I visited a small firm that builds unmanned aircraft to order, each for a single customer: fire services, grid operators, large estates. It wants a VTOL fixed-wing camera aircraft of its own, to rise from a clearing, patrol on its wing and land on the same spot. It plans 40 a year.

**Flight**
- Span 4 m, to suit its customers' landing pads. Take-off mass 25 kg with payload; above that the permits get harder.
- 80 minutes and 100 km at 20 m/s, with 3 minutes of hover and a reserve. Supply 44.4 V, to suit its chargers.
- Loads of 2.5 g in flight and 3 g on landing.

**What it carries**
- A steered zoom camera, 26 x 30 x 68 mm, up to 0.1 kg. It must see straight down, 10° above the horizon, and 140° to either side.
- The customer's own sensor: 1 kg, up to 100 x 110 x 80 mm, on four M4 screws at 110 x 80 mm. It needs a clear view down, 40 mm across.

**Field use**
- Dry weather, but wet grass. Air from 0 to 35 °C, often parked in the sun. 200 mm clear under the camera.
- It travels in a van: no piece over 2.4 x 1.55 m. Two people rig it in 30 minutes.
- One switch on the outside must stop every motor.

**Making and money**
- The firm is a plastics and sheet-material workshop with two fitters. It has no laminating room, so it can't make carbon or glass skins.
- Parts and labour should stay under €16,000 an aircraft, and tooling for the whole airframe under €25,000.

## Design

**What the mission asks of the battery**

The patrol sets the energy. I estimate 820 W for cruise at 20 m/s and 4.4 kW for hover. Two 12S packs of 20 Ah hold 2 x 44.4 x 20 = 1,776 Wh. With 13 % kept back and 222 Wh for three minutes of hover, (1,545 - 222) / 820 = 1.6 h remain, or 115 km. One pack would save 3.5 kg but leave under an hour, so both stay.

They weigh 7 kg, and without laminates the structure will be heavy. I size everything for about 31 kg loaded, or 304 N, not for the 25 kg I would like.

**Separate rotors for rising and for cruising**

Tilting the lift rotors forward would save a motor. But a 30 x 10 inch propeller advances 0.254 m a turn, so at 20 m/s it needs 4,700 rpm before it pulls properly, and its motor works at 3,950. More pitch would spoil the hover, and the pivots would carry the whole aircraft. So four fixed rotors lift, and a 21 x 12 inch pusher drives.

Hover takes 304 / 4 = 76 N a rotor. The motors' peak torque of 4.9 N m at 3,950 rpm is 2.0 kW. If 65 % of that becomes useful flow, a 762 mm disc gives about 125 N, or 1.6 times the hover. Hover itself needs about 3.0 N m against 3.5 rated. The pusher's rated 2.5 N m at 6,500 rpm is 1.7 kW, about twice what cruise takes.

**Two booms do three jobs**

A tractor propeller would stand in the cameras' view, and a single tail boom would run through the pusher. Two booms carry the lift rotors, leave room for the pusher and hold the tail. At 640 mm from the centre, the front discs clear the 288 mm wide pod by at least 115 mm a side.

Each boom is a 32 mm square 7075 tube with a 0.9 mm wall. The front rotor at full thrust bends it with 125 N x 0.88 m = 110 N m. On 1,130 mm³ that is 98 MPa, and ahead of the pylon it bends up about 22 mm. A bent 5052 channel, the saddle, carries each motor and has its speed controller on the inside of its cheek, where the rotor's wash cools it.

**Where the aircraft comes apart**

A one-piece wing doesn't fit the van. I cut it 688 mm from the middle, just outside the booms. The 30 mm square panel spar slides 240 mm into the 32 mm centre spar; the tubes are bought as telescoping pairs, so no joiner is machined. A toggle latch holds each panel. The tail's tubes slide 181 mm into the booms and lock with one M4 screw a side. Keyed blind-mate plugs close as the pieces slide home, so no lead is forgotten.

At the seam the panel spar works almost alone. About 30 % of the lift acts 0.61 m outboard, which makes 56 N m a g. At 2.5 g that is 140 N m, and at the pod the centre spar sees about 230 N m. Aircraft practice asks 1.5 times that load. A panel spar with a 0.8 mm wall would then reach 1.5 x 158 = 237 MPa and buckle at about 230; the 32 mm tube alone would reach 1.5 x 204 = 306 MPa and buckle at about 270.

So the panel spars have 1 mm walls: 210 N m on 1,085 mm³ is 194 MPa, and they buckle only at about 350. A liner of the same tube is bonded into the centre spar from one panel spar to the other. Together the two tubes have 2,150 mm³ and carry 345 N m at 161 MPa. Only at the liner's ends, about 440 mm out, does the centre spar stand alone, with some 180 N m, or 1.5 x 159 = 239 MPa. All this stays well below the yield of 7075, and adds 0.4 kg.

**Skins for a shop that can't laminate**

At 40 a year, an injection mould for one 1.5 m pod half would use up the tooling money. Vacuum-formed ASA needs only one-sided moulds, and the router trims the edges. In return the shapes must release: pod and booms split at the centre with 1.5° of draft, each wing section, the stabiliser and each fin into two skins. The same shells serve both booms.

ASA 0.8 mm thick would buckle on the wing, so spruce stringers run under the upper skin at a pitch of 38 mm at the root. At 2.5 g with 15 K of sun I estimate 0.20 % strain, against 0.24 % that the skin bears between them.

ASA also grows four times as much as aluminium. A skin parked in strong sun may be 50 K above the shop's temperature, over a tube still cool. From the front pylon to the front saddle it then grows 825 x 95e-6 x 50 = 3.9 mm, which a gap of 2 mm would not take. The boom fairing is therefore fast at its pylons only, with 5 mm of gap at each saddle. Boom and tail fairings grow toward each other by 1,290 x 95e-6 x 50 = 6.1 mm, and have 7 mm between them.

Frames, floors and the ribs of the fixed surfaces are laser-cut birch plywood. Awkward joints such as pylons, wing hardpoints and fin sockets are sintered PA12, which needs no tool. Nylon creeps under a bolt, so aluminium sleeves take the wing bolts' clamping force.

**Control surfaces**

At 20 m/s the air presses with 245 Pa. With a hinge coefficient of 0.3 at full deflection, the elevator needs 245 x 0.107 x 0.112 x 0.3 = 0.9 N m, an aileron or rudder about 0.4. Standard servos rated 0.7 N m serve those four; the elevator gets one rated 1.2. Arm and horn are both 25 mm long, so surface and servo turn alike.

**Cameras, sensor and balance**

The camera sits in a 96 mm ball under the nose, ahead of the legs, on rubber dampers. A 30 mm neck lowers the ball, and the legs are 30 mm taller for it: without the neck, the belly would leave only about 8° of view above the horizon to the side. A ball of 0.25 kg hung 10 mm off its axis needs 0.025 N m; the tilt motor is rated 0.05.

The packs lie forward to balance the tail. The customer's sensor sits 131 mm ahead of the balance point, so 1 kg moves that point by only about 4 mm. The packs slide 22 mm either way to correct it. The sensor looks through a glass window with 46 mm clear.

**Landing on grass**

Two bows of 5 x 50 mm 7075 strip spring the landing without joints. At rest each front foot carries about 80 N, 277 mm outside the pad that backs the bow. At 3 g the moment is 67 N m; on the section left between the bolt holes that is up to 410 MPa, against a yield of about 500. A 4 mm strip could reach 640 MPa and stay bent.

**Power and the stop**

Each pack has a 150 A fuse. Both feed a removable arming plug and a board with a fuse for every branch. Full load is 4 x 57 + 72 = 300 A, which is all that the two fuses are rated for. So the autopilot idles the pusher at full lift, which leaves 228 A. A key switch on the port side opens the board's cut-off to all five motors, while autopilot and servos stay alive. Leads run through the wing and over the boom tubes; a loop at each saddle lets it lift off with motor and controller.

**Building and servicing**

Floors, frames and electronics are built up on the bench, then closed between the pod halves. The gimbal follows through the hatch opening. The centre wing slides into its seat and takes four bolts; each boom hangs from two more. Those stay slack until the tail has slid home, so that the tail sets the booms' spacing. Panels, propellers, packs and hatch come last. The propellers go on before the packs are plugged in, and the stop stays set until the hatch is shut, lest a motor start. Packs and gimbal are reached through the hatch. The avionics lie under the centre wing, which must come off; I accept that for a closed, stiff pod.

**Check against the brief**

- Span 4 m: met, 4,000 mm nominal.
- 25 kg: missed. The pieces come to an estimated 29.1 kg, and about 31 kg with cables and payload. Aluminium, plywood and ASA are the price of doing without laminates, and the customer must plan for the heavier permit class. Does the buyer accept that?
- 80 minutes and 100 km: met on estimate with warm packs, with 96 minutes and 115 km; cruise power to be tested. Not shown at 0 °C, where lithium packs give less: 100 km takes 1,139 + 222 = 1,361 Wh of the 1,545, so a loss of more than 12 % would miss it. The packs' capacity at 0 °C must be had from their maker; if it is too low, they must be warmed before take-off.
- 44.4 V: met.
- 2.5 g in flight: met by calculation at both spars, with the 1.5 margin; the skin's buckling to be tested.
- 3 g landing: not shown. The bows hold by calculation, at 410 MPa against 500, if all four feet share the load; if only two take it, they see about 820 MPa and stay bent. How unevenly a clearing loads the feet must be worked out, and the strip made thicker to suit. The bows are then to be tested, as is the pull on the inserts that hold them.
- Camera view: met ahead, with 90° down and 20° up, where the tilt ends; missed in part to the side. At 140° the belly leaves about 18° up, and the boom, 195 mm above the ball's centre and 1,020 mm away, 10.8°. But between about 113° and 129° the outer wing, 315 mm above and up to 2,190 mm away, ends the view at 8°. To see higher there the aircraft must turn, and the buyer must say whether that will do. Pan reaches 160° to either side. To starboard a stub aerial hides a narrow strip from about 20° up. Neither axis has a brake, so the ball hangs loose when unpowered.
- Sensor: met for mass, size and screws, with 46 mm of view. A main lead runs over the two port screws and must be held aside to reach them.
- 200 mm under the camera: met, 239 mm unloaded and about 220 at rest on its sprung legs; the taller legs keep that under the lowered ball. A 3 g landing takes it below 200 for a moment.
- 0 to 35 °C in the sun: to be tested. At the saddles and before the tail the boom fairings have room to grow for 50 K above the shop's temperature, over a tube still cool. The wing has less room. Spar and stringers hold its upper skin, so 50 K strains it by 95e-6 x 50 = 0.48 %, twice what it bears between them: it will ripple while parked, and whether it lies flat again once the air cools it is to be tested. Its stringers must stand closer, at a pitch still to be worked out for that strain. An aileron grows 774 x 95e-6 x 50 = 3.7 mm and has 1.5 mm free at each end, so it may bind; each end needs 2.5 mm.
- Dry weather and wet grass: to be tested. Hatch, seams and servo covers have no seals; spray leaves through drains.
- Van: met. With panels, tail and propellers off, the largest piece is 2.08 x 1.39 m.
- 30 minutes to rig: to be tested; the propellers' 20 screws will take most of it.
- One stop switch: missed. The switch stops every motor, but it turns with a key, which the crew must keep at hand, and is reached between turning rotors. A latching push-button at the port wing tip must replace it, recessed against twigs. Its seat in the tip, its leads through the plugs of panel and wing, and its circuit have to be worked out: a break in the leads must bar arming, but not stop the motors in flight.
- Cost: not costed; parts, labour and moulds must be priced before release. Formed skins, laser-cut plywood, stock tubes and shared boom shells serve it.

The model that follows doesn't have the push-button, the wider aileron gaps or the closer stringers yet. Before release the aircraft needs all three, the open sums on packs and bows, the prices, and the buyer's answers on mass and view.

design.py (build123d, millimetres) builds the pieces and their assembly, and ends with product, the parts list, where each made piece names the folder of its shop programs. Its other words: bodies: what moves as one, the first standing still; joins: how the copies of a body hold; joints: a tree, each at 0 in the pose drawn; flexible: thin and springy; loops: pins that close a linkage; cables: drawn only; order: each copy with the way it comes from, and how far; show: about six seconds of the product at work; yearly: how many are made in a year; spec: the ratings, loads, sizes and flows of such a product; drives: what moves each axis; tools: tool points with their payload; balances: it walks, flies, swims or balances. Part 1 of 5:

FILE: design.py
"""Twin-boom lift-and-cruise camera aircraft. X runs along the span to port, Y aft from the wing's leading edge, Z up."""

import functools
import math
from bisect import bisect

from build123d import *


# ---------------------------------------------------------------- outer form
SKIN, BOOM_WALL, POD_WALL = 0.8, 0.8, 1.3
GLUE, PARTING = 0.1, 0.08  # bond line; half of it where two skins meet edge to edge
SEAM = 0.5  # gap between pieces that come apart
DRAFT = 1.5  # of the pod and boom halves, at their centre seam

# Wing. Its frame lies in the chord plane; the trailing edge is straight, the panels' leading edge is swept.
SPAN, WING_Z, ROOT_CHORD = 4000, 573, 440
PANEL_X, TIP_X, TIP_CHORD = 688, 1880, 318
WING_FOIL = (0.13, 0.04)  # thickness and camber, NACA 4413
TIP_ROWS = [  # x, rise, roll, leading edge, trailing edge, share of the wing's thickness
    (TIP_X, 0, 0, ROOT_CHORD - TIP_CHORD, ROOT_CHORD, 1), (1903, 1, 3, 124, 440, 0.97), (1926, 5, 11, 129, 441, 0.9), (1948, 12, 24, 143, 444, 0.8),
    (1968, 24, 38, 174, 450, 0.65), (1984, 39, 49, 226, 457, 0.52), (1994, 52, 55, 285, 463, 0.45), (SPAN / 2, 61, 58, 345, 468, 0.42)]
TIP_STATIONS = (TIP_X, 1892, 1904, 1916, 1928, 1940, 1951, 1961, 1970, 1978, 1984, 1989, 1993, 1996, 1998, SPAN / 2)

# Pod and booms. Rows: y, half width, bottom, top, height of the widest line, fullness above it, fullness below it.
# Ends: y of the tip, its height, length of the ogive, the ogive's two powers.
POD_ROWS = [(-932, 144, 298, 621, 410, 2.8, 3.6), (-520, 144, 298, 621, 410, 2.8, 3.6), (-260, 144, 298, 614, 410, 2.85, 3.6),
            (-80, 143, 298, 613, 410, 3.2, 3.6), (0, 141, 298, 615, 410, 4.8, 3.6), (90, 138, 298, 619, 410, 8, 3.6), (130, 137, 298, 619, 410, 8, 3.6),
            (300, 130, 298, 612, 410, 7, 3.6), (480, 116, 298, 600, 410, 6, 3.6), (600, 100, 312, 590, 410, 5, 3.4)]
POD_NOSE, POD_END = (-932, 390, 400, 1.95, 1.77), 565
BOOM_X, BOOM_HALF, BOOM_BOTTOM, BOOM_TOP = 640, 28.5, 452, 545
BOOM_PLAIN = (BOOM_HALF, BOOM_BOTTOM, BOOM_TOP, 510, 2.4, 4.5)
BOOM_PYLON = (BOOM_HALF, BOOM_BOTTOM, 582, 510, 6, 4.5)
BOOM_ROWS = [(-912, *BOOM_PLAIN), (-230, *BOOM_PLAIN), (-120, BOOM_HALF, BOOM_BOTTOM, 549, 510, 2.8, 4.5), (-30, BOOM_HALF, BOOM_BOTTOM, 564, 510, 4.5, 4.5),
             (70, *BOOM_PYLON), (400, *BOOM_PYLON), (ROOT_CHORD, BOOM_HALF, BOOM_BOTTOM, WING_Z - 2, 510, 5.2, 4.5),
             (520, BOOM_HALF, BOOM_BOTTOM, 556, 510, 3.2, 4.5), (660, *BOOM_PLAIN), (1200, *BOOM_PLAIN)]
BOOM_NOSE = (-912, 482, 92, 2.0, 2.0)
TAIL_BOOM_ROWS = [(1100, *BOOM_PLAIN), (1460, *BOOM_PLAIN), (1660, BOOM_HALF, 463, BOOM_TOP, 512, 2.4, 3.6), (1780, 27, 474, BOOM_TOP, 514, 2.4, 3),
                  (1870, 22, 487, 541, 517, 2.3, 2.5), (1970, 15, 500, 538, 519, 2.2, 2.2)]
TAIL_BOOM_END = (1970, 520, -90, 2.0, 2.0)
FORMS = {  # rows, tip, and the ends of the stretches behind the tip, as far as the mould runs out
    "pod": (POD_ROWS, POD_NOSE, (585,)), "boom": (BOOM_ROWS, BOOM_NOSE, (-230, 70, 400, 660, 1150)), "tail boom": (TAIL_BOOM_ROWS, TAIL_BOOM_END, (1460, 1105))}

# Tail. A fin's frame has X up its lean from the boom, Y aft and Z toward its outer face.
TAIL_FOIL = (0.085, 0)
STAB_Z, STAB_LE, STAB_CHORD = 930, 1645, 375
FIN_X, FIN_Z, FIN_LEAN, CORNER_R = 643, 518, 16, 17
FIN_LE_SWEEP, FIN_TE_SWEEP = 12, 8.5
FLARE_TOP, FLARE_AHEAD, FLARE_SWELL = 80, 85, 0.3  # the root's fillet: where it ends, and what it adds to chord and thickness at the boom's axis


def sin(degrees):
    return math.sin(math.radians(degrees))


def cos(degrees):
    return math.cos(math.radians(degrees))


def tan(degrees):
    return math.tan(math.radians(degrees))


CORNER_TURN = 90 - FIN_LEAN
CORNER_LEG = CORNER_R * tan(CORNER_TURN / 2)
FIN_TOP = (STAB_Z - FIN_Z) / cos(FIN_LEAN) - CORNER_LEG
STAB_HALF = FIN_X - (STAB_Z - FIN_Z) * tan(FIN_LEAN) - CORNER_LEG
WING = Pos(0, 0, WING_Z)
STAB = Pos(0, 0, STAB_Z)
FIN = Plane((-FIN_X, 0, FIN_Z), x_dir=(sin(FIN_LEAN), 0, cos(FIN_LEAN)), z_dir=(-cos(FIN_LEAN), 0, sin(FIN_LEAN))).location  # starboard


# ---------------------------------------------------------------- lofted bodies
def blend(rows, y):
    """The row at y, on curves that pass through the given rows and never overshoot them."""
    k = min(max(bisect([r[0] for r in rows], y) - 1, 0), len(rows) - 2)
    rate = lambda j, i: (rows[j + 1][i] - rows[j][i]) / (rows[j + 1][0] - rows[j][0])

    def slope(j, i):
        p, q = rate(max(j - 1, 0), i), rate(min(j, len(rows) - 2), i)
        return 2 * p * q / (p + q) if p * q > 0 else 0

    h = rows[k + 1][0] - rows[k][0]
    t = (y - rows[k][0]) / h
    return [(1 + 2 * t) * (1 - t) ** 2 * rows[k][i] + t * t * (3 - 2 * t) * rows[k + 1][i] + h * t * (1 - t) * ((1 - t) * slope(k, i) - t * slope(k + 1, i))
            for i in range(1, len(rows[0]))]


def row(form, y, inset=0.0):
    """Half width, bottom, top, widest line and fullness of a form at y, so far inside its skin."""
    rows, (tip, level, length, a, b), _ = FORMS[form]
    half, bottom, top, mid, above, below = blend(rows, y)
    back = math.copysign(inset, length)
    full = (1 - (1 - min(max((y - tip - back) / (length - back), 0), 1)) ** a) ** (1 / b)

    def power(n, high):
        """An inner outline is squarer, so that the wall is no thicker at the shoulder; toward the tip all are rounder."""
        corner = 2 ** (-1 / n)
        n = -1 / math.log2(corner + inset * (corner * (half + high) - math.hypot(half, high)) / (2 * half * high))
        return n + (2.2 - n) * (1 - full) ** 2

    return (half - inset) * full, *(level + (z - level) * full for z in (bottom + inset, top - inset, mid)), power(above, top - mid), power(below, mid - bottom)


def rim(form, y, angle, inset=0.0):
    """The point (x, z) of a section's port side, from -90 degrees at its bottom to 90 at its top."""
    half, bottom, top, mid, above, below = row(form, y, inset)
    power, high = (above, top - mid) if angle > 0 else (below, mid - bottom)
    c, s = abs(cos(angle)), abs(sin(angle))
    r = (c ** power + s ** power) ** (-1 / power)
    return half * c * r, mid + math.copysign((high - tan(DRAFT) * half * c * r) * s * r, angle)


def rim_at(form, y, inset=0.0, x=None, z=None, upper=True):
    """The point of that side with the given z, or with the given x on its upper or lower part."""
    low, high = (-90, 90) if x is None else (90 if upper else -90, 0)
    for _ in range(30):
        point = rim(form, y, (low + high) / 2, inset)
        if point[1] < z if x is None else point[0] < x:
            low = (low + high) / 2
        else:
            high = (low + high) / 2
    return point


def section(form, y, inset=0.0, flat=False):
    """The closed outline at y; flat lays it in the XY plane, for a frame."""
    steps = 32 if form == "pod" else 24
    side = [rim(form, y, 180 * k / steps - 90, inset) for k in range(steps + 1)]
    spot = lambda x, z, at: Vector(x, z) if flat else Vector(x, at, z)
    speed = side[1][0]
    return Wire([Edge.make_spline([spot(way * x, z, y) for x, z in side], [spot(way * end * speed, speed * tan(DRAFT), 0) for end in (1, -1)],
                                  parameters=list(range(steps + 1)), scale=False) for way in (1, -1)])


def lofted(form, inset, outline):
    """The solid through outline(y) from a form's closed tip to its open end; its parallel stretches are extruded."""
    _, (tip, _, length, _, _), breaks = FORMS[form]
    back, solids = math.copysign(inset, length), []
    ys = [tip + back + (length - back) * (1 - cos(a)) for a in (2, 4, 6.5, 9.5, 13, 17, 22, 28, 35, 42, 50, 58, 66, 74, 82)] + [tip + length]
    for end in breaks:
        start, count = ys[-1], math.ceil(abs(end - ys[-1]) / 30)
        if math.dist(row(form, start, inset), row(form, (start + end) / 2, inset)) < 1e-6:
            solids += [Solid.make_loft([outline(y) for y in ys]), Solid.extrude(Face(outline(start)), (0, end - start, 0))]
            ys = [end]
        else:
            ys += [start + (end - start) * k / count for k in range(1, count + 1)]
    if len(ys) > 1:
        solids.append(Solid.make_loft([outline(y) for y in ys]))
    return solids[0].fuse(*solids[1:]) if solids[1:] else solids[0]


@functools.cache
def body(form, inset=0.0):
    return lofted(form, inset, lambda y: section(form, y, inset))


def foil_point(chord, foil, side, u, inset=0.0):
    """A point (y from the leading edge, z) on the upper (1) or lower (-1) face of an aerofoil; u runs from 0 at the nose to 1."""
    def outside(u):
        s = 1 - cos(90 * u)
        half = 5 * foil[0] * (0.2969 * math.sqrt(s) - 0.126 * s - 0.3516 * s ** 2 + 0.2843 * s ** 3 - 0.1036 * s ** 4)
        camber = foil[1] * (1 - ((s - 0.4) / (0.4 if s < 0.4 else 0.6)) ** 2)
        return chord * s, chord * (camber + side * half) + side * (PARTING + SKIN * s)

    (y, z), (y0, z0), (y1, z1) = outside(u), outside(max(u - 1e-4, 0)), outside(u + 1e-4)
    if u <= 0 or u >= 1:
        return (inset, z) if u <= 0 else (y, z - side * inset)
    run = math.hypot(y1 - y0, z1 - z0)
    return y + side * inset * (z1 - z0) / run, z - side * inset * (y1 - y0) / run


SHARES = [(k / 22) ** 1.3 for k in range(23)]


def foil_points(station, side, inset=0.0, short=0.0, flat=False):
    """One face of the section at a station (x, leading edge, chord, foil), ending so far short of the trailing edge."""
    x, nose, chord, foil = station
    last = math.degrees(math.acos(short / chord)) / 90
    points = [foil_point(chord, foil, side, last * u, inset) for u in SHARES]
    return [Vector(nose + y, z) if flat else Vector(x, nose + y, z) for y, z in points]


def foil_edge(station, side, inset=0.0, flat=False):
    return Edge.make_spline(foil_points(station, side, inset, flat=flat), parameters=SHARES)


def foil_outline(station, inset=0.0, short=0.0, flat=False):
    upper, lower = (foil_points(station, side, inset, short, flat) for side in (1, -1))
    curve = Edge.make_spline([*upper[:1:-1], (upper[0] + lower[0]) / 2, *lower[2:]], parameters=[*(-u for u in SHARES[:1:-1]), 0, *SHARES[2:]])
    return Wire([curve, Edge.make_line(lower[-1], upper[-1])])


def height(station, side, y, inset=0.0):
    """The z of a station's upper or lower face at y."""
    _, nose, chord, foil = station
    return foil_point(chord, foil, side, math.degrees(math.acos(1 - (y - nose) / chord)) / 90)[1] - side * inset if y > nose else 0


def skin(through, side):
    """The upper or lower skin through these stations."""
    pairs = [(foil_edge(s, side), foil_edge(s, side, SKIN)) for s in through]
    return Solid.make_loft([Wire([a, Edge.make_line(a @ 1, b @ 1), b, Edge.make_line(b @ 0, a @ 0)]) for a, b in pairs], ruled=len(through) == 2)


def wing_station(x):
    chord = ROOT_CHORD + (TIP_CHORD - ROOT_CHORD) * max(x - PANEL_X, 0) / (TIP_X - PANEL_X)
    return x, ROOT_CHORD - chord, chord, WING_FOIL


def stab_station(x):
    return x, STAB_LE, STAB_CHORD, TAIL_FOIL


def fin_station(x):
    flare = max(1 - x / FLARE_TOP, 0) ** 3
    nose, tail = STAB_LE - (FIN_TOP - x) * tan(FIN_LE_SWEEP), STAB_LE + STAB_CHORD - (FIN_TOP - x) * tan(FIN_TE_SWEEP)
    chord = tail - nose + FLARE_AHEAD * flare
    return x, tail - chord, chord, (TAIL_FOIL[0] * (1 + FLARE_SWELL * flare) * (tail - nose) / chord, 0)


FIN_STATIONS = (*range(0, FLARE_TOP + 20, 10), *range(FLARE_TOP + 25, 400, 20), FIN_TOP - 2 * PARTING)


def tip_outline(x, inset=0.0, short=0.0):
    rise, roll, nose, tail, share = blend(TIP_ROWS, x)
    foil = (WING_FOIL[0] * share, WING_FOIL[1] * share ** 2)
    return foil_outline((0, nose, tail - nose, foil), inset, short).moved(Pos(x, 0, rise) * Rot(0, -roll, 0))


def mirrored(place, flip="x"):
    """The place on the other side of the aircraft, for a piece that is symmetric, or mirrored, across that axis of its own."""
    plane, over = Plane(place), lambda v: Vector(-v.X, v.Y, v.Z)
    return Plane(over(plane.origin), x_dir=over(plane.x_dir) * (-1 if flip == "x" else 1), z_dir=over(plane.z_dir) * (-1 if flip == "z" else 1)).location


# ---------------------------------------------------------------- sizes of the structure
PLY, RIB = 4, 3  # plywood of frames and floors, and of ribs
STRIP_T, NOSE_LAP, SEAM_LAP = 0.8, 11, 7  # ASA strips behind the skins' seams, and how far they lap to either side
SLEEVE = (8, 1.4)  # aluminium tube that takes a bolt's clamping force through nylon and plywood
FIT = 0.15  # round a bonded tube or frame
HOLE = {2.5: 2.9, 3: 3.4, 4: 4.5, 5: 5.5}  # clearance holes, ISO 273
TAPPING_PILOT, TAPPING_CLEAR = 1.7, 2.4  # for 2.2 mm tapping screws
LOCK_NUT = {3: (5.5, 4), 4: (7, 5), 5: (8, 6.2)}  # across flats and height, ISO 10511
BIG_TUBE, SMALL_TUBE, PANEL_TUBE = (32, 0.9, 2), (30, 0.8, 1.5), (30, 1, 1.5)  # side, wall, corner; the last two slide in the big one
BIG_ROUND, SMALL_ROUND = (14, 0.9), (12, 0.8)  # diameter, wall; likewise

# Wing
SPAR_Y, REAR_SPAR_Y, SPAR_Z = 175, 325, 11
JOINER, DOWEL = 240, 80  # how far a panel's two spars reach into the centre wing
NOTCH_X, NOTCH_Y = 112, 110  # the pod's deck reaches into the centre wing
SEAT_X, WING_BOLT_Y, WING_BOLT_SEAT, WING_NUT_Z = 80, (135, 370), (37, 10), (549, 557)
CENTRE_END, PANEL_ROOT = PANEL_X - SEAM, PANEL_X + SEAM
CENTRE_RIB_X, END_RIB_X = (NOTCH_X + 3, 290, 465), CENTRE_END - 0.3 - RIB / 2
WING_SLIDE = Vector(0, 115, 8)  # the way that the centre wing leaves its seat
ROOT_PAD, ROOT_PAD_Z = (50, 20, 2), 16  # foam that a latch squeezes by 30 %
TUBE_NOSE = (14, 4, 10)  # lead-in of a sliding tube: its length, its taper a side, its spigot
AILERON_FROM, AILERON_CHORD, AILERON_R, AILERON_Z = 1103, 85, 11.5, 9
AILERON_X, AILERON_HINGES = (AILERON_FROM + TIP_X) / 2, (-190, 190)
# Spruce stringers keep the skins from buckling: 2.5 g and 15 K of sun strain the upper skin by 0.20 %, and between stringers it bears 0.24 %
STRINGER, STRINGER_PITCH, STRINGER_RIM = (3, 6), 38, 11.5  # width and depth; what a rib keeps over a window
UPPER_STRINGER_Y, LOWER_STRINGER_Y = [46 + k * STRINGER_PITCH for k in range(9)], (46, 96, 146, 200, 285, 345)  # at the root chord
LOWER_PANEL_STRINGERS = ((46, 155), (96, 165), (200, 200), (260, 260), (345, 345))  # y at root and tip; they pass the spars and the servo
WING_LEAD_Y, WING_LEAD_Z, BOOM_LEAD_Y = 222, 13, (233, 239, 245, 251, 258, 265)  # lanes of the cables
POWER_PLUG, SOCKET_DEPTH, SOCKET_EARS, POWER_PLUG_BODY = (44, 14), 22, (52, 2), 26  # blind-mate connectors of wing and booms
BOOM_SOCKET = Plane((0, 250, 564), x_dir=(0, 1, 0), z_dir=(0, 0, 1)).location  # from the boom's axis
WING_SOCKETS = [Plane((x, 118.6, 537), x_dir=(1, 0, 0), z_dir=WING_SLIDE).location for x in (29, -29)]
PLUG_GAP, HANGER_HALF = 0.3, 54

# Control surfaces and their linkage
TAIL_FLAP_CHORD, TAIL_FLAP_R = 112, 10.3
FLAP_WALL, FLAP_GAP, COVE = 0.8, 1.5, 8  # a fixed skin ends COVE ahead of the hinge
HINGE_ROD, ROD_CHAMFER, HINGE_SLOT, SLOT_END, TONGUE_R, FLAP_RIB = 3, 0.5, 6, 9, 6, 2.5
WEB_GAP, CHANNEL_DEPTH = 13, 6  # a web closes each cove: plywood in the wing, an ASA channel in the tail
HORN, PUSHROD, HORN_EYE, BALL_X = 25, 80, 4, -7  # horn and servo arm are equally long, so the surface turns as the servo does
ELEVATOR_BAY, ELEVATOR_HINGES, STAB_OUTER_RIB_X = 480, (-165, 165), 325
RUDDER_FOOT, RUDDER_HEAD, RUDDER_HORN_X = 31, FIN_TOP - 2.5, 100
SERVO_X, SERVO_HALF, SERVO_EARS = 13.6, 10, [(x, y) for x in (-34.85, 14.65) for y in (-5, 5)]  # standard 40 x 20 servo
TRAY_X, TRAY_Y, TRAY_T, TRAY_LAP = (-12, 52), (-49, 29), 1.6, 7
TRAY_SCREWS = [(x, y) for x in (TRAY_X[0] + 6, TRAY_X[1] - 6) for y in (TRAY_Y[0] + 4, TRAY_Y[1] - 4)]
SERVO_RIB_X = (TRAY_X[0] - TRAY_LAP - GLUE - RIB / 2, TRAY_X[1] + TRAY_LAP + GLUE + RIB / 2)  # each servo's frame is bonded between two ribs
PANEL_RIB_X = (PANEL_ROOT + GLUE + RIB / 2, 895, AILERON_FROM - RIB / 2, AILERON_X + AILERON_HINGES[0], AILERON_X + SERVO_RIB_X[0], AILERON_X + AILERON_HINGES[1])
AILERON_SERVO_RIB_X = AILERON_X + SERVO_RIB_X[1]
FIN_RIB_X = (*SERVO_RIB_X, 202)  # along the rudder's hinge from its horn; the ribs stand square to it

# Tail
STAB_SPAR_Y, STAB_SCREW_Y, STAB_SCREW_SEAT, STAB_LEAD_Y, STAB_PIN = 1745, (1680, 1830), 12, 1775, 8
FIN_SPAR_Y, FIN_SPAR_FOOT, FIN_LEAD_Y = 1705, -28, 1727

# Booms. A boom's frame is the aircraft's, shifted to the boom's axis.
BOOM = Pos(BOOM_X, 0, 0)
ROTOR_Y = (-747, 1071)
SADDLE_HALF, SADDLE_TOP, SADDLE_FOOT, SADDLE_T, SADDLE_SLANT = 56.5, 525, 472, 2.5, 25
SADDLE_SCREW_Y, SADDLE_SCREW_Z, SADDLE_CORNER, SADDLE_LEADS = 39, (484, 511), 3.5, 26
FORMER_PLUG, FORMER_BLOCK, SADDLE_PLAY = 14, 24, 0.25
SLIP, TAIL_GAP = 5, 7  # the fairing is fast to the pylons only; in 50 K it grows 3.9 toward a saddle, and boom and tail fairings grow 6.1 toward each other
BOOM_END = ROTOR_Y[1] + SADDLE_HALF
TUBE_Z, BOOM_TUBE_Y, TAIL_TUBE_Y = 486, (ROTOR_Y[0] - SADDLE_HALF - FORMER_PLUG, BOOM_END + FORMER_PLUG), (960, 1660)
BOOM_RIB_Y, TAIL_RIB_Y, TAIL_LOCK_Y = (-400, 780), (BOOM_TUBE_Y[1] + SEAM + RIB / 2, 1450), ROTOR_Y[1] + SADDLE_SCREW_Y
DUCT = (30, 504, 520)  # the cable way over the tube: width, floor, roof
PLUG, PLUG_BODY, PLUG_NOSE = (22, 10), 14, 6  # keyed signal connector

# Pod
HATCH_SLOPE, HATCH_LENGTH, HATCH_LEAN, HATCH_GAP = 4.6, 787, 34, 0.8
HATCH = Pos(0, POD_NOSE[0], 413) * Rot(HATCH_SLOPE, 0, 0)  # its XY plane is the long seam
COWL = ((ROOT_CHORD, 440), (600, 404))  # the side ends at the trailing edge, the lip runs on under the motor
FRAME_Y = {"Nose frame": -777, "Camera frame": -584, "Battery frame": -300, "Leg frame": -143, "Hatch frame": -58, "Wing frame": 114, "Cowl frame": 484}
FRAME_RIM, FIREWALL_Y, FIREWALL_T = 22, 415, 6
FLOOR_Z, FLOOR_HALF, FLOOR_NOSE, REAR_FLOOR_HALF = 340, 100, 58, 88
FLOOR_TOP = FLOOR_Z + PLY
SEAT_W, SEAT_FOOT, TENON = 18, 534, (10, 10)
LIP, LIP_T, LIP_LEAN = (12, 9), 1.3, 1.2  # the hatch's seat: how far it reaches under the pod's edge and over it, its wall, its lead-in
LIP_ENDS, ARCH_UNDER = (160, 690), 8  # along the hatch, from the nose frame to the latch; the arch's reach under the deck
PAYLOAD_Y, PAYLOAD_PITCH, PAYLOAD_EYE = 28, 80, 50  # bay for a downward sensor of 100 x 110 x 80 on four M4, near the centre of mass
PAYLOAD_WINDOW, PAYLOAD_WINDOW_T = Pos(0, PAYLOAD_Y, 305), 2  # seat and thickness of the glass that closes the belly under the payload
SHELF, SHELF_TENON = (27, -98, 566), 20  # half width, front and top of the satellite receiver's shelf, and half its tenon
VENT_D, VENTS, FILTER_T = 44, [(x, 395) for x in (-60, 0, 60)], 5  # cooling air comes in round the camera and leaves through the firewall
DRAIN_D, DRAIN_Y = 5, (-440, -200, 260, 495)  # one in each bay
NOSE_EYE_Z, NOSE_EYE, NOSE_PLATE_Y, PEG_Y, PEG_D = 389, 24, -893, -880, 8
PITOT, KEY = (-420, 400), (-180, 420)  # y and z on the port side
AERIAL, ALTIMETER_Y, ALTIMETER_FOOT = (-64, -708), -610, 250
LATCH_Y, WING_LATCH_Y = -230, 110
LATCH_SCREWS, CATCH_SCREWS, LATCH_REACH, BAIL_Z, BAIL_D = ((-6.5, 0), (-17, 0)), ((6, -4.25), (6, 4.25)), 13.2, 3.6, 1.8  # toggle latch 40
LATCH_PAD_T, CATCH_PLAY = 8.5, 0.5  # a catch is set in wide holes, so that its latch draws tight, before its pad is bonded

GROUND = -30  # where the feet end, which leaves 239 under the camera's ball; the finished aircraft is lifted by as much, to stand at 0
LEG_Y, LEG_TOP, LEG_T, LEG_W, LEG_FOOT_W, LEG_FOOT_R = (-111, 454), 294, 5, 50, 42, 10
LEG_FLAT, LEG_KNEE, LEG_SHIN, LEG_BETWEEN = 170, (130, 72), (540, 18), 6  # half the flat; outer radius and angle of each bend
LEG_BOLT_X, LEG_INSERT_Z, HARDPOINT_HALF, LIMBER = 30, 316, 70, (5, 307)  # the limber hole lets water out of the cowl: half width, top
LEG_BOLTS = [(x, y) for x in (-LEG_BOLT_X, LEG_BOLT_X) for y in (-13, 13)]

# Drives. Motors: diameter, height, bolt circle of the base and its thread, bolt circle of the bell and its thread, shaft, bore through the shaft.
MOTORS = {"lift": (88, 32, 40, 4, 23, 3, 12, 0), "cruise": (63, 70, 44, 4, 23, 3, 10, 0), "pan": (40, 20, 26, 2.5, 20, 2.5, 10, 7), "tilt": (35, 15, 19, 2.5, 12, 2.5, 6, 0)}
PROP_HUB, PROP_PILOT = (36, 12), 10
LIFT_PROP, CRUISE_PROP = (762, 254, 14), (533, 305, 0)  # diameter, pitch, rise of the tips
THRUST_Z, STANDOFF_PITCH, STANDOFF, MOTOR_PLATE_T = 492, 70, (10, 100), 3
LARGE_WASHER = (5.3, 15, 1)  # ISO 7093, on both faces of the firewall
MOTOR_PLATE_Y = FIREWALL_Y + FIREWALL_T / 2 + LARGE_WASHER[2] + STANDOFF[1]

# Camera gimbal. Its frame lies at the ball's centre.
GIMBAL = Pos(0, -683, 257)
BALL_R, BALL_FLAT, BALL_WALL, BALL_SEAM, GIMBAL_WELL = 48, 32, 2, -24, 104
CHEEK_X, CHEEK_SEAT, TURRET = BALL_FLAT + 1, 38, (49, 57)
NECK = (30, 87)  # diameter and top; it lowers the ball, so that the belly doesn't end the view to the side
DAMPER, DAMPER_PITCH, GIMBAL_PLATE_T = (12, 20), 96, 2
CAMERA, CAMERA_SCREW_Z, WINDOW_Y, WINDOW_D = (26, 30, -38, 30), (-9, 9), -44, 30  # width, height, front, back
AXLE_SCREW_Y, CAP_SCREW_Z, CAP_SCREW_Y = (-9, 9), (-34, 34), BALL_SEAM - 3

BATTERY, BATTERY_Y, STRAP_Y, STRAP_W = (78, 190, 125), -445, (-495, -395), 25
PACK_PLUG, PACK_PINS, PACK_PLUG_Z = (34, 16, 30), ((-10, 8), (10, 7)), 96  # plus and minus pin: x and diameter
STOP, STOP_SCREW_X, STOP_SCREW_Y, NUT_BAR_WEB = (20, 2, 150), (-55, 55), 12, 2
PACK_TRAVEL = 22  # either way; it moves the centre of mass by 5.4, and the payload moves it by 4.4
PDB, PDB_Y, BOARD, BOARD_Y, BOARD_T, BOARD_CORNER, SPACER = (90, 80, 12), 245, (100, 60), 328, 1.6, 3, 10
BOARD_SOCKETS = {"battery": (-43, 0), "autopilot": (44, -13), "payload": (44, 2), "camera": (44, 13)}
ARMING_X, ARMING_Y, ARMING_TOP = -26, -110, 404
MODULES = {
    "Autopilot": (0, 146, FLOOR_TOP + 4, 84, 44, 22, 14),
    "Servo regulator": (-48, 187, FLOOR_TOP, 55, 26, 15, 4),
    "Telemetry radio": (48, 187, FLOOR_TOP, 57, 26, 13, 3),
    "Control receiver": (-66, 146, FLOOR_TOP, 22, 40, 10, 1),
    "Airspeed sensor": (66, 146, FLOOR_TOP, 18, 24, 12, 2),
    "Cruise controller": (0, 387, FLOOR_TOP, 84, 36, 20, 6),
    "Main fuse": (-45, -165, FLOOR_TOP, 66, 26, 24, 2),
    "Gimbal controller": (-45, -606, FLOOR_TOP, 52, 30, 12, 8),
    "Satellite receiver": (0, SHELF[1] + 16, SHELF[2], 48, 30, 16, 1)}
LIFT_ESC, ESC_LEAD_Z, ESC_PLUG = (9, 56, 36), 509, (20, 12, 27, 8)  # the plug: its length, its two sides along the boom, its height


# ---------------------------------------------------------------- features and places
def facing(x, y, z, way):
    return Plane((x, y, z), z_dir=way).location


def block(x0, x1, y0, y1, z0, z1, mode=Mode.ADD):
    with Locations(((x0 + x1) / 2, (y0 + y1) / 2, (z0 + z1) / 2)):
        Box(abs(x1 - x0), abs(y1 - y0), abs(z1 - z0), mode=mode)


def strip(x0, x1, y0, y1, radius=0.0, mode=Mode.ADD):
    with Locations(((x0 + x1) / 2, (y0 + y1) / 2)):
        if radius:
            RectangleRounded(abs(x1 - x0), abs(y1 - y0), radius, mode=mode)
        else:
            Rectangle(abs(x1 - x0), abs(y1 - y0), mode=mode)


def discs(spots, d, mode=Mode.SUBTRACT):
    with Locations(*spots):
        Circle(d / 2, mode=mode)


def boss(places, d, length, mode=Mode.ADD):
    """A cylinder from each place along its Z."""
    with Locations(*places):
        Cylinder(d / 2, length, align=(Align.CENTER, Align.CENTER, Align.MIN), mode=mode)


def bore(places, d, depth):
    """A flat-bottomed hole from each place against its Z."""
    with Locations(*places):
        Cylinder(d / 2, depth, align=(Align.CENTER, Align.CENTER, Align.MAX), mode=Mode.SUBTRACT)


def drill(holes):
    """Holes through a skin: place, diameter, reach to either side."""
    for place, d, reach in holes:
        bore([place * Pos(0, 0, reach)], d, 2 * reach)


def nut_pocket(place, d, slot=0):
    """Room for a lock nut that hangs under the place; with a slot it slides in from +Y."""
    flats, high = LOCK_NUT[d][0] + 2 * FIT, LOCK_NUT[d][1] + 2 * FIT
    corners = [Vector(flats / 2 / cos(30) * cos(a), flats / 2 / cos(30) * sin(a) + slot * (a < 180)) for a in range(30, 360, 60)]
    extrude(place * Face(Wire.make_polygon(corners)), amount=high if slot else 30, dir=(0, 0, -1), mode=Mode.SUBTRACT)


def tube_hole(x, y, tube):
    strip(x - tube[0] / 2 - FIT, x + tube[0] / 2 + FIT, y - tube[0] / 2 - FIT, y + tube[0] / 2 + FIT, tube[2], Mode.SUBTRACT)


def power_plug_hole(place, z0, z1):
    """Room for a connector's body, along the Z of its place."""
    with Locations(place):
        block(-POWER_PLUG[0] / 2 - FIT, POWER_PLUG[0] / 2 + FIT, -POWER_PLUG[1] / 2 - FIT, POWER_PLUG[1] / 2 + FIT, z0, z1, Mode.SUBTRACT)


def bent_section(radius, angles, legs, thickness=STRIP_T):
    """A strip bent round the origin, counter-clockwise between two angles, with a straight leg beyond each; the radius is the outer one."""
    on_arc = lambda r, a: Vector(r * cos(a), r * sin(a))
    tip = lambda r, k: on_arc(r, angles[k]) + on_arc(legs[k], angles[k] + (90 if k else -90))
    edges = [Edge.make_line(tip(radius, k), tip(radius - thickness, k)) for k in (0, 1)]
    for r in (radius, radius - thickness):
        edges += [Edge.make_three_point_arc(*(on_arc(r, a) for a in (angles[0], sum(angles) / 2, angles[1]))), *(Edge.make_line(on_arc(r, angles[k]), tip(r, k)) for k in (0, 1))]
    return Face(Wire(edges))


def circle_of(d):
    """Four places on a bolt circle."""
    return [Pos(d / 2 * cos(a), d / 2 * sin(a)) for a in (45, 135, 225, 315)]


def square_of(x, y):
    return [Pos(a * x / 2, b * y / 2) for a in (-1, 1) for b in (-1, 1)]


def handed(hand, plane=Plane.YZ):
    if hand < 0:
        mirror(about=plane, mode=Mode.REPLACE)


def across(y):
    """The place of a flat piece that stands across the aircraft at y."""
    return Plane.XZ.offset(-y).location


def lengthwise(x):
    return Plane.YZ.offset(x).location


def tangent(spot, a, b):
    """The place on the surface spot(a, b), with X along a and Z outward."""
    along, aside = spot(a + 4, b) - spot(a - 4, b), spot(a, b + 4) - spot(a, b - 4)
    return Plane(spot(a, b), x_dir=along, z_dir=along.cross(aside)).location


def on_pod(z, y):
    return tangent(lambda z, ahead: Vector(rim_at("pod", -ahead, z=z)[0], -ahead, z), z, -y)


def on_belly(x, y):
    return tangent(lambda y, x: Vector(x, y, rim_at("pod", y, x=abs(x), upper=False)[1]), y, x)


def on_wing(x, y):
    return tangent(lambda x, y: Vector(x, y, height(wing_station(x), 1, y)), x, y)


def latch_places(surface, seam, y):
    """A latch before the seam, and its catch beyond it with the hook drawn up to the bail."""
    latch = surface(seam - 22.5, y) * Pos(11.5, 0, 0.03)
    catch = surface(seam + 7, y) * Pos(-5, 0, 0.03)
    bail = (catch.inverse() * latch * Pos(LATCH_REACH + BAIL_D / 2, 0, BAIL_Z)).position
    return latch, catch * Pos(bail.X - BAIL_D / 2, 0, 0)


def seam_z(y):
    return HATCH.position.Z + (y - HATCH.position.Y) * tan(HATCH_SLOPE)


def underside(y):
    return WING_Z + height(wing_station(0), -1, y)


def rudder_hinge_y(x):
    return STAB_LE + STAB_CHORD - (FIN_TOP - x) * tan(FIN_TE_SWEEP) - TAIL_FLAP_CHORD / cos(FIN_TE_SWEEP)


def servo_place(hinge, station):
    """The servo's axis, a pushrod ahead of the hinge, with its frame flat against the inside of the skin."""
    def inner(x, y):
        spot = (hinge * Pos(x, y)).position
        return height(station(spot.X), -1, spot.Y, SKIN) - spot.Z

    y, (front, back) = -PUSHROD, (TRAY_Y[0] - TRAY_LAP, TRAY_Y[1] + TRAY_LAP)
    for _ in range(4):
        slope = math.degrees(math.atan((inner(20, y + back) - inner(20, y + front)) / (back - front)))
        z = max(inner(x, y + d) - d * tan(slope) for x in (TRAY_X[0] - TRAY_LAP, TRAY_X[1] + TRAY_LAP) for d in range(front, back + 1, 4)) + (GLUE + SERVO_HALF) / cos(slope)
        y = -math.sqrt(PUSHROD ** 2 - z ** 2)
    return hinge * Pos(0, y, z) * Rot(slope, 0, 0)


POD_LATCH, POD_CATCH = latch_places(on_pod, seam_z(LATCH_Y), LATCH_Y)
WING_LATCH, WING_CATCH = latch_places(on_wing, PANEL_X, WING_LATCH_Y)
AILERON_HINGE_Y, ELEVATOR_HINGE_Y = ROOT_CHORD - AILERON_CHORD, STAB_LE + STAB_CHORD - TAIL_FLAP_CHORD
AILERON_DROOP = math.degrees(math.atan(AILERON_Z / AILERON_CHORD))
# A hinge's frame lies at the horn: X along the hinge, Y aft, the servo on the side of -Z.
HINGES = {"aileron": Pos(AILERON_X, AILERON_HINGE_Y, AILERON_Z), "elevator": Pos(0, ELEVATOR_HINGE_Y, 0),
          "rudder": Pos(RUDDER_HORN_X, rudder_hinge_y(RUDDER_HORN_X), 0) * Rot(0, 0, FIN_TE_SWEEP)}
SERVOS = {kind: servo_place(HINGES[kind], station) for kind, station in (("aileron", wing_station), ("elevator", stab_station), ("rudder", fin_station))}
SERVO = Plane((SERVO_X, 0, 0), x_dir=(0, 1, 0), z_dir=(-1, 0, 0)).location
along_rudder = lambda x: (x - RUDDER_HORN_X) / cos(FIN_TE_SWEEP)
FLAPS = {  # nose radius, chord, ends, mitre of the ends, hinges
    "aileron": (AILERON_R, math.hypot(AILERON_CHORD, AILERON_Z), (AILERON_FROM + FLAP_GAP - AILERON_X, TIP_X - FLAP_GAP - AILERON_X), 0, AILERON_HINGES),
    "elevator": (TAIL_FLAP_R, TAIL_FLAP_CHORD, (FLAP_GAP - ELEVATOR_BAY, ELEVATOR_BAY - FLAP_GAP), 0, ELEVATOR_HINGES),
    "rudder": (TAIL_FLAP_R, TAIL_FLAP_CHORD, (along_rudder(RUDDER_FOOT), along_rudder(RUDDER_HEAD)), FIN_TE_SWEEP, FIN_RIB_X[::2])}
HINGE_RODS = {"aileron": (AILERON_FROM - RIB - AILERON_X, TIP_X + 10 - AILERON_X), "elevator": (-STAB_HALF + SEAM, STAB_HALF - SEAM),
              "rudder": FLAPS["rudder"][2]}
PEG = HATCH * Pos(0, (PEG_Y - POD_NOSE[0]) / cos(HATCH_SLOPE), 5) * Rot(-HATCH_LEAN, 0, 0)  # Z is the way the hatch lifts off
PITOT_PLACE, KEY_PLACE, AERIAL_PLACE = on_pod(PITOT[1], PITOT[0]), on_pod(KEY[1], KEY[0]), on_belly(*AERIAL)


def screw_holes(place, spots, play=0):
    return [(place * Pos(x, y), TAPPING_CLEAR + 2 * play, 4) for x, y in spots]


def servo_opening(kind):
    place = SERVOS[kind] * Pos(sum(TRAY_X) / 2, sum(TRAY_Y) / 2, -SERVO_HALF - TRAY_T / 2)
    with Locations(Pos(place.position.X, place.position.Y) * Rot(0, 0, FIN_TE_SWEEP if kind == "rudder" else 0)):
        RectangleRounded(TRAY_X[1] - TRAY_X[0] + 2 * SEAM, TRAY_Y[1] - TRAY_Y[0] + 2 * SEAM, 4)


def over_wing_seat(gap):
    """In side view, all that lies over the wing's underside."""
    under = foil_edge(wing_station(0), -1, -gap, flat=True).moved(Pos(0, WING_Z))
    nose, tail = under @ 0, under @ 1
    corners = [tail, tail + Vector(40, 0), Vector(tail.X + 40, 660), Vector(nose.X, 660), nose]
    return Face(Wire([under, *(Edge.make_line(a, b) for a, b in zip(corners, corners[1:]))]))


# ---------------------------------------------------------------- pod
def half_shell(form, wall, y0, y1):
    """The port half of a form's skin, as it comes off the mould."""
    return (body(form) & Solid.make_box(200, y1 - y0, 400, Plane((PARTING, y0, 280)))) - body(form, wall)


def hatch_opening(corner=3.2):
    with BuildSketch() as opening:
        Polygon((-30, 0), (HATCH_LENGTH, 0), (HATCH_LENGTH + 200 * tan(HATCH_LEAN), 200), (-30, 260), align=None)
        fillet(opening.vertices().sort_by_distance((HATCH_LENGTH, 0))[0], corner)
    return Pos(HATCH.position.Y, HATCH.position.Z) * Rot(0, 0, HATCH_SLOPE) * opening.sketch


def wing_opening():
    """The wing's seat behind the deck, and the open end of the cowl."""
    with BuildSketch() as opening:
        add(over_wing_seat(SEAM))
        strip(-20, NOTCH_Y, 500, 700, mode=Mode.SUBTRACT)
        Polygon(*COWL, (COWL[1][0], 660), (COWL[0][0], 660), align=None)
        fillet(opening.vertices().sort_by_distance(COWL[0])[0], 25)
        fillet(opening.vertices().sort_by_distance((NOTCH_Y, underside(NOTCH_Y)))[0], 10.5)
    return opening.sketch


def wing_pocket():
    """The wing's nose enters the pod's shoulder as far as its notch."""
    with BuildSketch() as pocket:
        with Locations((0, WING_Z)):
            add(Face(foil_outline(wing_station(0), -SEAM, ROOT_CHORD - NOTCH_Y - 50, flat=True)))
    return pocket.sketch


def pod_holes(hand):
    holes = [(facing(0, GIMBAL.position.Y, 305, (0, 0, -1)), GIMBAL_WELL, 25), (facing(0, POD_NOSE[0], NOSE_EYE_Z, (0, -1, 0)), NOSE_EYE, 15),
             (facing(0, ALTIMETER_Y, 302, (0, 0, -1)), 8, 8), *((facing(0, y, 300, (0, 0, -1)), DRAIN_D, 6) for y in DRAIN_Y), *screw_holes(POD_LATCH, LATCH_SCREWS),
             (facing(0, PAYLOAD_Y, 300, (0, 0, -1)), PAYLOAD_EYE, 6),
             *((facing(x, y + leg, 300, (0, 0, -1)), HOLE[5], 6) for leg in LEG_Y for x, y in LEG_BOLTS if x > 0)]
    return holes + ([(PITOT_PLACE, 6.2, 4), (KEY_PLACE, 12.2, 4)] if hand > 0 else [(mirrored(AERIAL_PLACE), 6.2, 4)])


@functools.cache
def trimmed_pod_shell():
    with BuildPart() as shell:
        add(half_shell("pod", POD_WALL, POD_NOSE[0] - 5, POD_END))
        extrude(Plane.YZ * hatch_opening(), amount=200, dir=(1, 0, 0), mode=Mode.SUBTRACT)
        extrude(Plane.YZ.offset(NOTCH_X - SEAM) * wing_pocket(), amount=60, dir=(1, 0, 0), mode=Mode.SUBTRACT)
        extrude(Plane.YZ * wing_opening(), amount=200, dir=(1, 0, 0), mode=Mode.SUBTRACT)
    return shell.part


def make_pod_shell(hand):
    trimmed = trimmed_pod_shell()
    with BuildPart() as shell:
        add(trimmed)
        drill(pod_holes(hand))
        handed(hand)
    return shell.part


HATCH_CUT = Pos(0, HATCH_LENGTH - HATCH_GAP / cos(HATCH_LEAN), 0) * Rot(-HATCH_LEAN, 0, 0)  # its XZ plane is the rear edge


def hatch_holes():
    return [hole for place in (POD_CATCH, mirrored(POD_CATCH, "y")) for hole in screw_holes(HATCH.inverse() * place, CATCH_SCREWS, CATCH_PLAY)]


def make_hatch():
    with BuildPart() as hatch:
        add(body("pod").moved(HATCH.inverse()))
        block(-200, 200, -20, HATCH_LENGTH + 130, 2 * GLUE, 250, Mode.INTERSECT)
        add(body("pod", POD_WALL).moved(HATCH.inverse()), mode=Mode.SUBTRACT)
        with Locations(HATCH_CUT):
            block(-200, 200, 0, 300, -100, 300, Mode.SUBTRACT)
        drill(hatch_holes())
    return hatch.part


def lip_edge(y, inset, run_out=0):
    """Across the port lip, in the hatch's frame. Over the seam it leans in, as the hatch lifts off aslant and is narrower ahead."""
    def spot(up):
        over, at = max(up, 0), (HATCH * Pos(0, y, up)).position
        return Vector(rim_at("pod", at.Y - over * tan(HATCH_LEAN), POD_WALL + FIT + inset + LIP_LEAN * over / LIP[1], z=at.Z)[0], y, up)

    return [spot(up) for up in (-LIP[0] - run_out, -LIP[0] / 2, 0, LIP[1] / 2, LIP[1] + run_out)]


def lip_stations(run_out=0):
    start, end = LIP_ENDS[0] - run_out, LIP_ENDS[1] + run_out
    return [start + (end - start) * k / 20 for k in range(21)]


def make_hatch_lip(hand):
    """Bonded under the pod's edge, it stands up inside the hatch"""
    with BuildPart() as lip:
        add(Solid.make_loft([Wire.make_polygon([*lip_edge(y, 0), *reversed(lip_edge(y, LIP_T))]) for y in lip_stations()]))
        handed(hand)
    return lip.part


def arch_core(inset):
    """The pod's inside, in the frame of the hatch's rear edge."""
    return Solid.make_loft([section("pod", y, POD_WALL + FIT + inset) for y in range(-240, 61, 30)]).moved((HATCH * HATCH_CUT).inverse())


def make_hatch_arch():
    """The lip under the hatch's rear edge, which also laps the deck's seam"""
    with BuildPart() as arch:
        add(arch_core(0))
        block(-200, 200, -LIP[1], ARCH_UNDER, -5, 300, Mode.INTERSECT)
        add(arch_core(LIP_T), mode=Mode.SUBTRACT)
    return arch.part


POD_STRIP_HALF = 12
SEAM_STRIPS = {  # form, ends, half width
    "Front keel strip": ("pod", POD_NOSE[0] + POD_NOSE[2], FRAME_Y["Leg frame"] - PLY, POD_STRIP_HALF),
    "Rear keel strip": ("pod", FRAME_Y["Wing frame"] + PLY, FIREWALL_Y - FIREWALL_T, POD_STRIP_HALF),
    "Boom keel strip": ("boom", ROTOR_Y[0] + SADDLE_HALF + FORMER_PLUG + SLIP, ROTOR_Y[1] - SADDLE_HALF - FORMER_PLUG - SLIP, SEAM_LAP),
    "Front crown strip": ("boom", ROTOR_Y[0] + SADDLE_HALF + FORMER_PLUG + SLIP, BOOM_ROWS[1][0], SEAM_LAP),
    "Rear crown strip": ("boom", BOOM_ROWS[-2][0], ROTOR_Y[1] - SADDLE_HALF - FORMER_PLUG - SLIP, SEAM_LAP),
    "Tail boom strip": ("tail boom", TAIL_RIB_Y[0] + 2 * RIB, TAIL_RIB_Y[1] - RIB, SEAM_LAP)}


def strip_z(name, side):
    """The middle of a strip inside the top (1) or the bottom (-1) seam."""
    form, start, _, half = SEAM_STRIPS[name]
    return rim_at(form, start, POD_WALL if form == "pod" else BOOM_WALL, x=half, upper=side > 0)[1] - side * (STRIP_T / 2 + 0.02)


def clear_of_strip(name, side):
    edge = strip_z(name, side) - side * (STRIP_T / 2 + GLUE)
    strip(-60, 60, edge, edge + side * 10, mode=Mode.SUBTRACT)


def make_seam_strip(name):
    """Laps the seam of two half shells from inside"""
    form, start, end, half = SEAM_STRIPS[name]
    with BuildPart() as lap:
        with BuildSketch():
            strip(-half, half, start, end)
            if form == "pod":
                discs([(0, y) for y in DRAIN_Y if start < y < end], DRAIN_D + 1)
        extrude(amount=STRIP_T / 2, both=True)
    return lap.part


def frame_face(y, thickness, inset=0.0):
    return Face(section("pod", y + math.copysign(thickness / 2, y), POD_WALL + FIT + inset, flat=True))


def tenon_holes():
    with Locations(*((x, SEAT_FOOT + TENON[1] / 2) for x in (-SEAT_X, SEAT_X))):
        Rectangle(TENON[0] + 2 * FIT, TENON[1] + 2 * FIT, mode=Mode.SUBTRACT)


def make_frame(name):
    y = FRAME_Y[name]
    top = {"Leg frame": seam_z(y) - 20, "Hatch frame": 700, "Wing frame": underside(y) - 1, "Cowl frame": COWL[1][1] + 15}.get(name, seam_z(y) - 1)
    half = {"Nose frame": FLOOR_NOSE + 1, "Wing frame": REAR_FLOOR_HALF, "Cowl frame": HARDPOINT_HALF}.get(name, FLOOR_HALF) + FIT
    with BuildSketch() as window:
        add(frame_face(y, PLY, FRAME_RIM))
        strip(-half, half, FLOOR_Z, FLOOR_Z + 50)
        strip(-200, 200, FLOOR_Z, SEAT_FOOT - 20 if name == "Wing frame" else 700, mode=Mode.INTERSECT)
        if name == "Hatch frame":  # a tongue holds the satellite receiver's shelf
            strip(-SHELF[0], SHELF[0], SHELF[2] - PLY - 8, 700, 5, Mode.SUBTRACT)
            strip(-SHELF_TENON - FIT, SHELF_TENON + FIT, SHELF[2] - PLY - GLUE, SHELF[2] + GLUE)
    with BuildSketch() as rebate:  # for the hatch's lip
        strip(-200, 200, seam_z(y) - LIP[0] - 1, 800)
        add(frame_face(y, PLY, LIP_T + GLUE), mode=Mode.SUBTRACT)
    with BuildPart() as frame:
        with BuildSketch():
            add(frame_face(y, PLY, -GLUE if name == "Nose frame" else 0))
            add(window.sketch, mode=Mode.SUBTRACT)
            strip(-200, 200, top, 800, mode=Mode.SUBTRACT)
            if name == "Wing frame":
                tenon_holes()
                with Locations(*((socket.position.X, socket.position.Z - 0.3) for socket in WING_SOCKETS)):
                    Rectangle(POWER_PLUG[0] + 2 * FIT, POWER_PLUG[1] + 4 * FIT, mode=Mode.SUBTRACT)
            if name in ("Camera frame", "Battery frame"):
                add(rebate.sketch, mode=Mode.SUBTRACT)
            if name == "Battery frame":
                clear_of_strip("Front keel strip", -1)
            if name == "Cowl frame":
                strip(-LIMBER[0], LIMBER[0], LEG_TOP, LIMBER[1], mode=Mode.SUBTRACT)
        extrude(amount=PLY / 2, both=True)
    return frame.part


FLOOR_TABS = ((-70, -40), (40, 70))

def make_firewall():
    with BuildPart() as wall:
        with BuildSketch():
            add(frame_face(FIREWALL_Y, FIREWALL_T))
            strip(-200, 200, underside(FIREWALL_Y) - 1, 800, mode=Mode.SUBTRACT)
            tenon_holes()
            for x0, x1 in FLOOR_TABS:
                strip(x0 - FIT, x1 + FIT, FLOOR_Z, FLOOR_TOP + 2 * FIT, mode=Mode.SUBTRACT)
            discs([Pos(0, THRUST_Z) * p for p in square_of(STANDOFF_PITCH, STANDOFF_PITCH)], SLEEVE[0] + 2 * GLUE)
            discs([*VENTS, (0, THRUST_Z)], VENT_D)
        extrude(amount=FIREWALL_T / 2, both=True)
    return wall.part


def make_spray_filter():
    """Open-cell foam over the firewall's vents; the motor's leads pass through its slot."""
    half, (x, z) = VENT_D / 2 + 5, VENTS[-1]
    with BuildPart() as foam:
        with BuildSketch():
            strip(-x - half, x + half, z - half, z + half, 10)
            strip(-half, half, z, THRUST_Z + half, 10)
            with Locations((0, THRUST_Z)):
                SlotOverall(20, 5, mode=Mode.SUBTRACT)
        extrude(amount=FILTER_T / 2, both=True)
    return foam.part


STOP_Y = [BATTERY_Y + way * (BATTERY[1] / 2 + GLUE) for way in (-1, 1)]
STOP_SCREWS = [(x, y + way * STOP_SCREW_Y) for y, way in zip(STOP_Y, (-1, 1)) for x in STOP_SCREW_X]
DAMPERS = [Pos(0, GIMBAL.position.Y) * p for p in square_of(DAMPER_PITCH, DAMPER_PITCH)]
PDB_POSTS = [Pos(0, PDB_Y) * p for p in square_of(PDB[0] - 10, PDB[1] - 10)]
BOARD_HOLES = square_of(BOARD[0] - 10, BOARD[1] - 10)
STRAP_X = BATTERY[0] + 1.5
PAYLOAD_BARS = [PAYLOAD_Y + way * PAYLOAD_PITCH / 2 for way in (-1, 1)]


def make_battery_floor():
    front, back = FRAME_Y["Nose frame"] - PLY / 2, FRAME_Y["Wing frame"] - GLUE
    side = [(FLOOR_NOSE, front), (FLOOR_HALF, -620), (FLOOR_HALF, FRAME_Y["Hatch frame"] + PLY), (REAR_FLOOR_HALF, PAYLOAD_BARS[0]), (REAR_FLOOR_HALF, back)]
    with BuildPart() as floor:
        with BuildSketch():
            Polygon(*side, *((-x, y) for x, y in reversed(side)), align=None)
            discs([(0, GIMBAL.position.Y)], GIMBAL_WELL)
            discs(DAMPERS, HOLE[3])
            discs([AERIAL, (0, ALTIMETER_Y)], 10)
            with Locations(*STOP_SCREWS):
                SlotOverall(2 * PACK_TRAVEL + HOLE[4], HOLE[4], rotation=90, mode=Mode.SUBTRACT)  # the stops are set against the packs, which slide to set the balance
            with Locations(*((x, y) for x in (-STRAP_X, STRAP_X) for y in STRAP_Y)):
                SlotOverall(STRAP_W + 6, 5, rotation=90, mode=Mode.SUBTRACT)
            discs([(x, y) for x in STOP_SCREW_X for y in PAYLOAD_BARS], HOLE[4])
            strip(-42, 42, PAYLOAD_Y - 30, PAYLOAD_Y + 30, 12, Mode.SUBTRACT)
            for x0, x1, y0, y1 in ((12, 62, -510, -452), (12, 62, -438, -380), (8, 82, -286, -192)):
                for way in (-1, 1):
                    strip(way * x0, way * x1, y0, y1, 12, Mode.SUBTRACT)
            strip(8, 82, -180, -154, 12, Mode.SUBTRACT)
        extrude(amount=PLY / 2, both=True)
    return floor.part


def make_avionics_floor():
    back = FIREWALL_Y - FIREWALL_T / 2
    with BuildPart() as floor:
        with BuildSketch():
            strip(-REAR_FLOOR_HALF, REAR_FLOOR_HALF, FRAME_Y["Wing frame"], back)
            for x0, x1 in FLOOR_TABS:
                strip(x0, x1, back, back + FIREWALL_T)
            discs([*PDB_POSTS, *(Pos(0, BOARD_Y) * p for p in BOARD_HOLES)], HOLE[3])
            discs([(0, PDB_Y)], 60)
            strip(-36, 36, BOARD_Y - 26, BOARD_Y + 26, 12, Mode.SUBTRACT)
            for way in (-1, 1):
                strip(way * 54, way * 76, PDB_Y - 34, BOARD_Y + 26, 10, Mode.SUBTRACT)
        extrude(amount=PLY / 2, both=True)
    return floor.part


WING_NUTS = {y: Pos(0, y, z) for y, z in zip(WING_BOLT_Y, WING_NUT_Z)}


def make_wing_seat():
    front, back = FRAME_Y["Wing frame"] + PLY / 2, FIREWALL_Y - FIREWALL_T / 2
    with BuildSketch() as pockets:
        for y0, y1 in ((WING_BOLT_Y[0] + 9, WING_BOLT_Y[1] - 9), (WING_BOLT_Y[1] + 9, back - 4)):
            strip(y0, y1, SEAT_FOOT + 2, WING_Z + 10, 3)
        add(over_wing_seat(2), mode=Mode.SUBTRACT)
    with BuildPart() as seat:
        with BuildSketch(Plane.YZ):
            strip(front, back, SEAT_FOOT, WING_Z)
            add(over_wing_seat(0.02), mode=Mode.SUBTRACT)
        extrude(amount=SEAT_W / 2, both=True)
        for way in (-1, 1):
            extrude(Plane.YZ.offset(way * 1.2) * pockets.sketch, amount=SEAT_W, dir=(way, 0, 0), mode=Mode.SUBTRACT)
        block(-TENON[0] / 2, TENON[0] / 2, front - PLY, front + 1, SEAT_FOOT, SEAT_FOOT + TENON[1])
        block(-TENON[0] / 2, TENON[0] / 2, back - 1, back + FIREWALL_T, SEAT_FOOT, SEAT_FOOT + TENON[1])
        for nut in WING_NUTS.values():
            boss([nut], SLEEVE[0] + 2 * GLUE, 30, Mode.SUBTRACT)
            nut_pocket(nut, 5)
    return seat.part


def seat_slope(y):
    return math.degrees(math.atan((underside(y + 4) - underside(y - 4)) / 8))


SLEEVES = {  # lower and upper end along the bolt, each with its slant; two meet flush with the wing's underside
    **{f"{end} wing sleeve": ((underside(y), seat_slope(y)), (WING_Z + seat, 0)) for end, y, seat in zip(("Front", "Rear"), WING_BOLT_Y, WING_BOLT_SEAT)},
    **{f"{end} nut sleeve": ((z, 0), (underside(y), seat_slope(y))) for end, y, z in zip(("Front", "Rear"), WING_BOLT_Y, WING_NUT_Z)},
    "Firewall sleeve": ((0, 0), (FIREWALL_T, 0))}


def make_sleeve(name):
    (foot, foot_slant), (head, head_slant) = SLEEVES[name]
    with BuildPart() as sleeve:
        boss([Pos(0, 0, foot - 1)], SLEEVE[0], head - foot + 2)
        boss([Pos(0, 0, foot - 1)], SLEEVE[0] - 2 * SLEEVE[1], head - foot + 2, Mode.SUBTRACT)
        split(bisect_by=Plane(Pos(0, 0, foot) * Rot(foot_slant, 0, 0)), keep=Keep.TOP)
        split(bisect_by=Plane(Pos(0, 0, head) * Rot(head_slant, 0, 0)), keep=Keep.BOTTOM)
    return sleeve.part
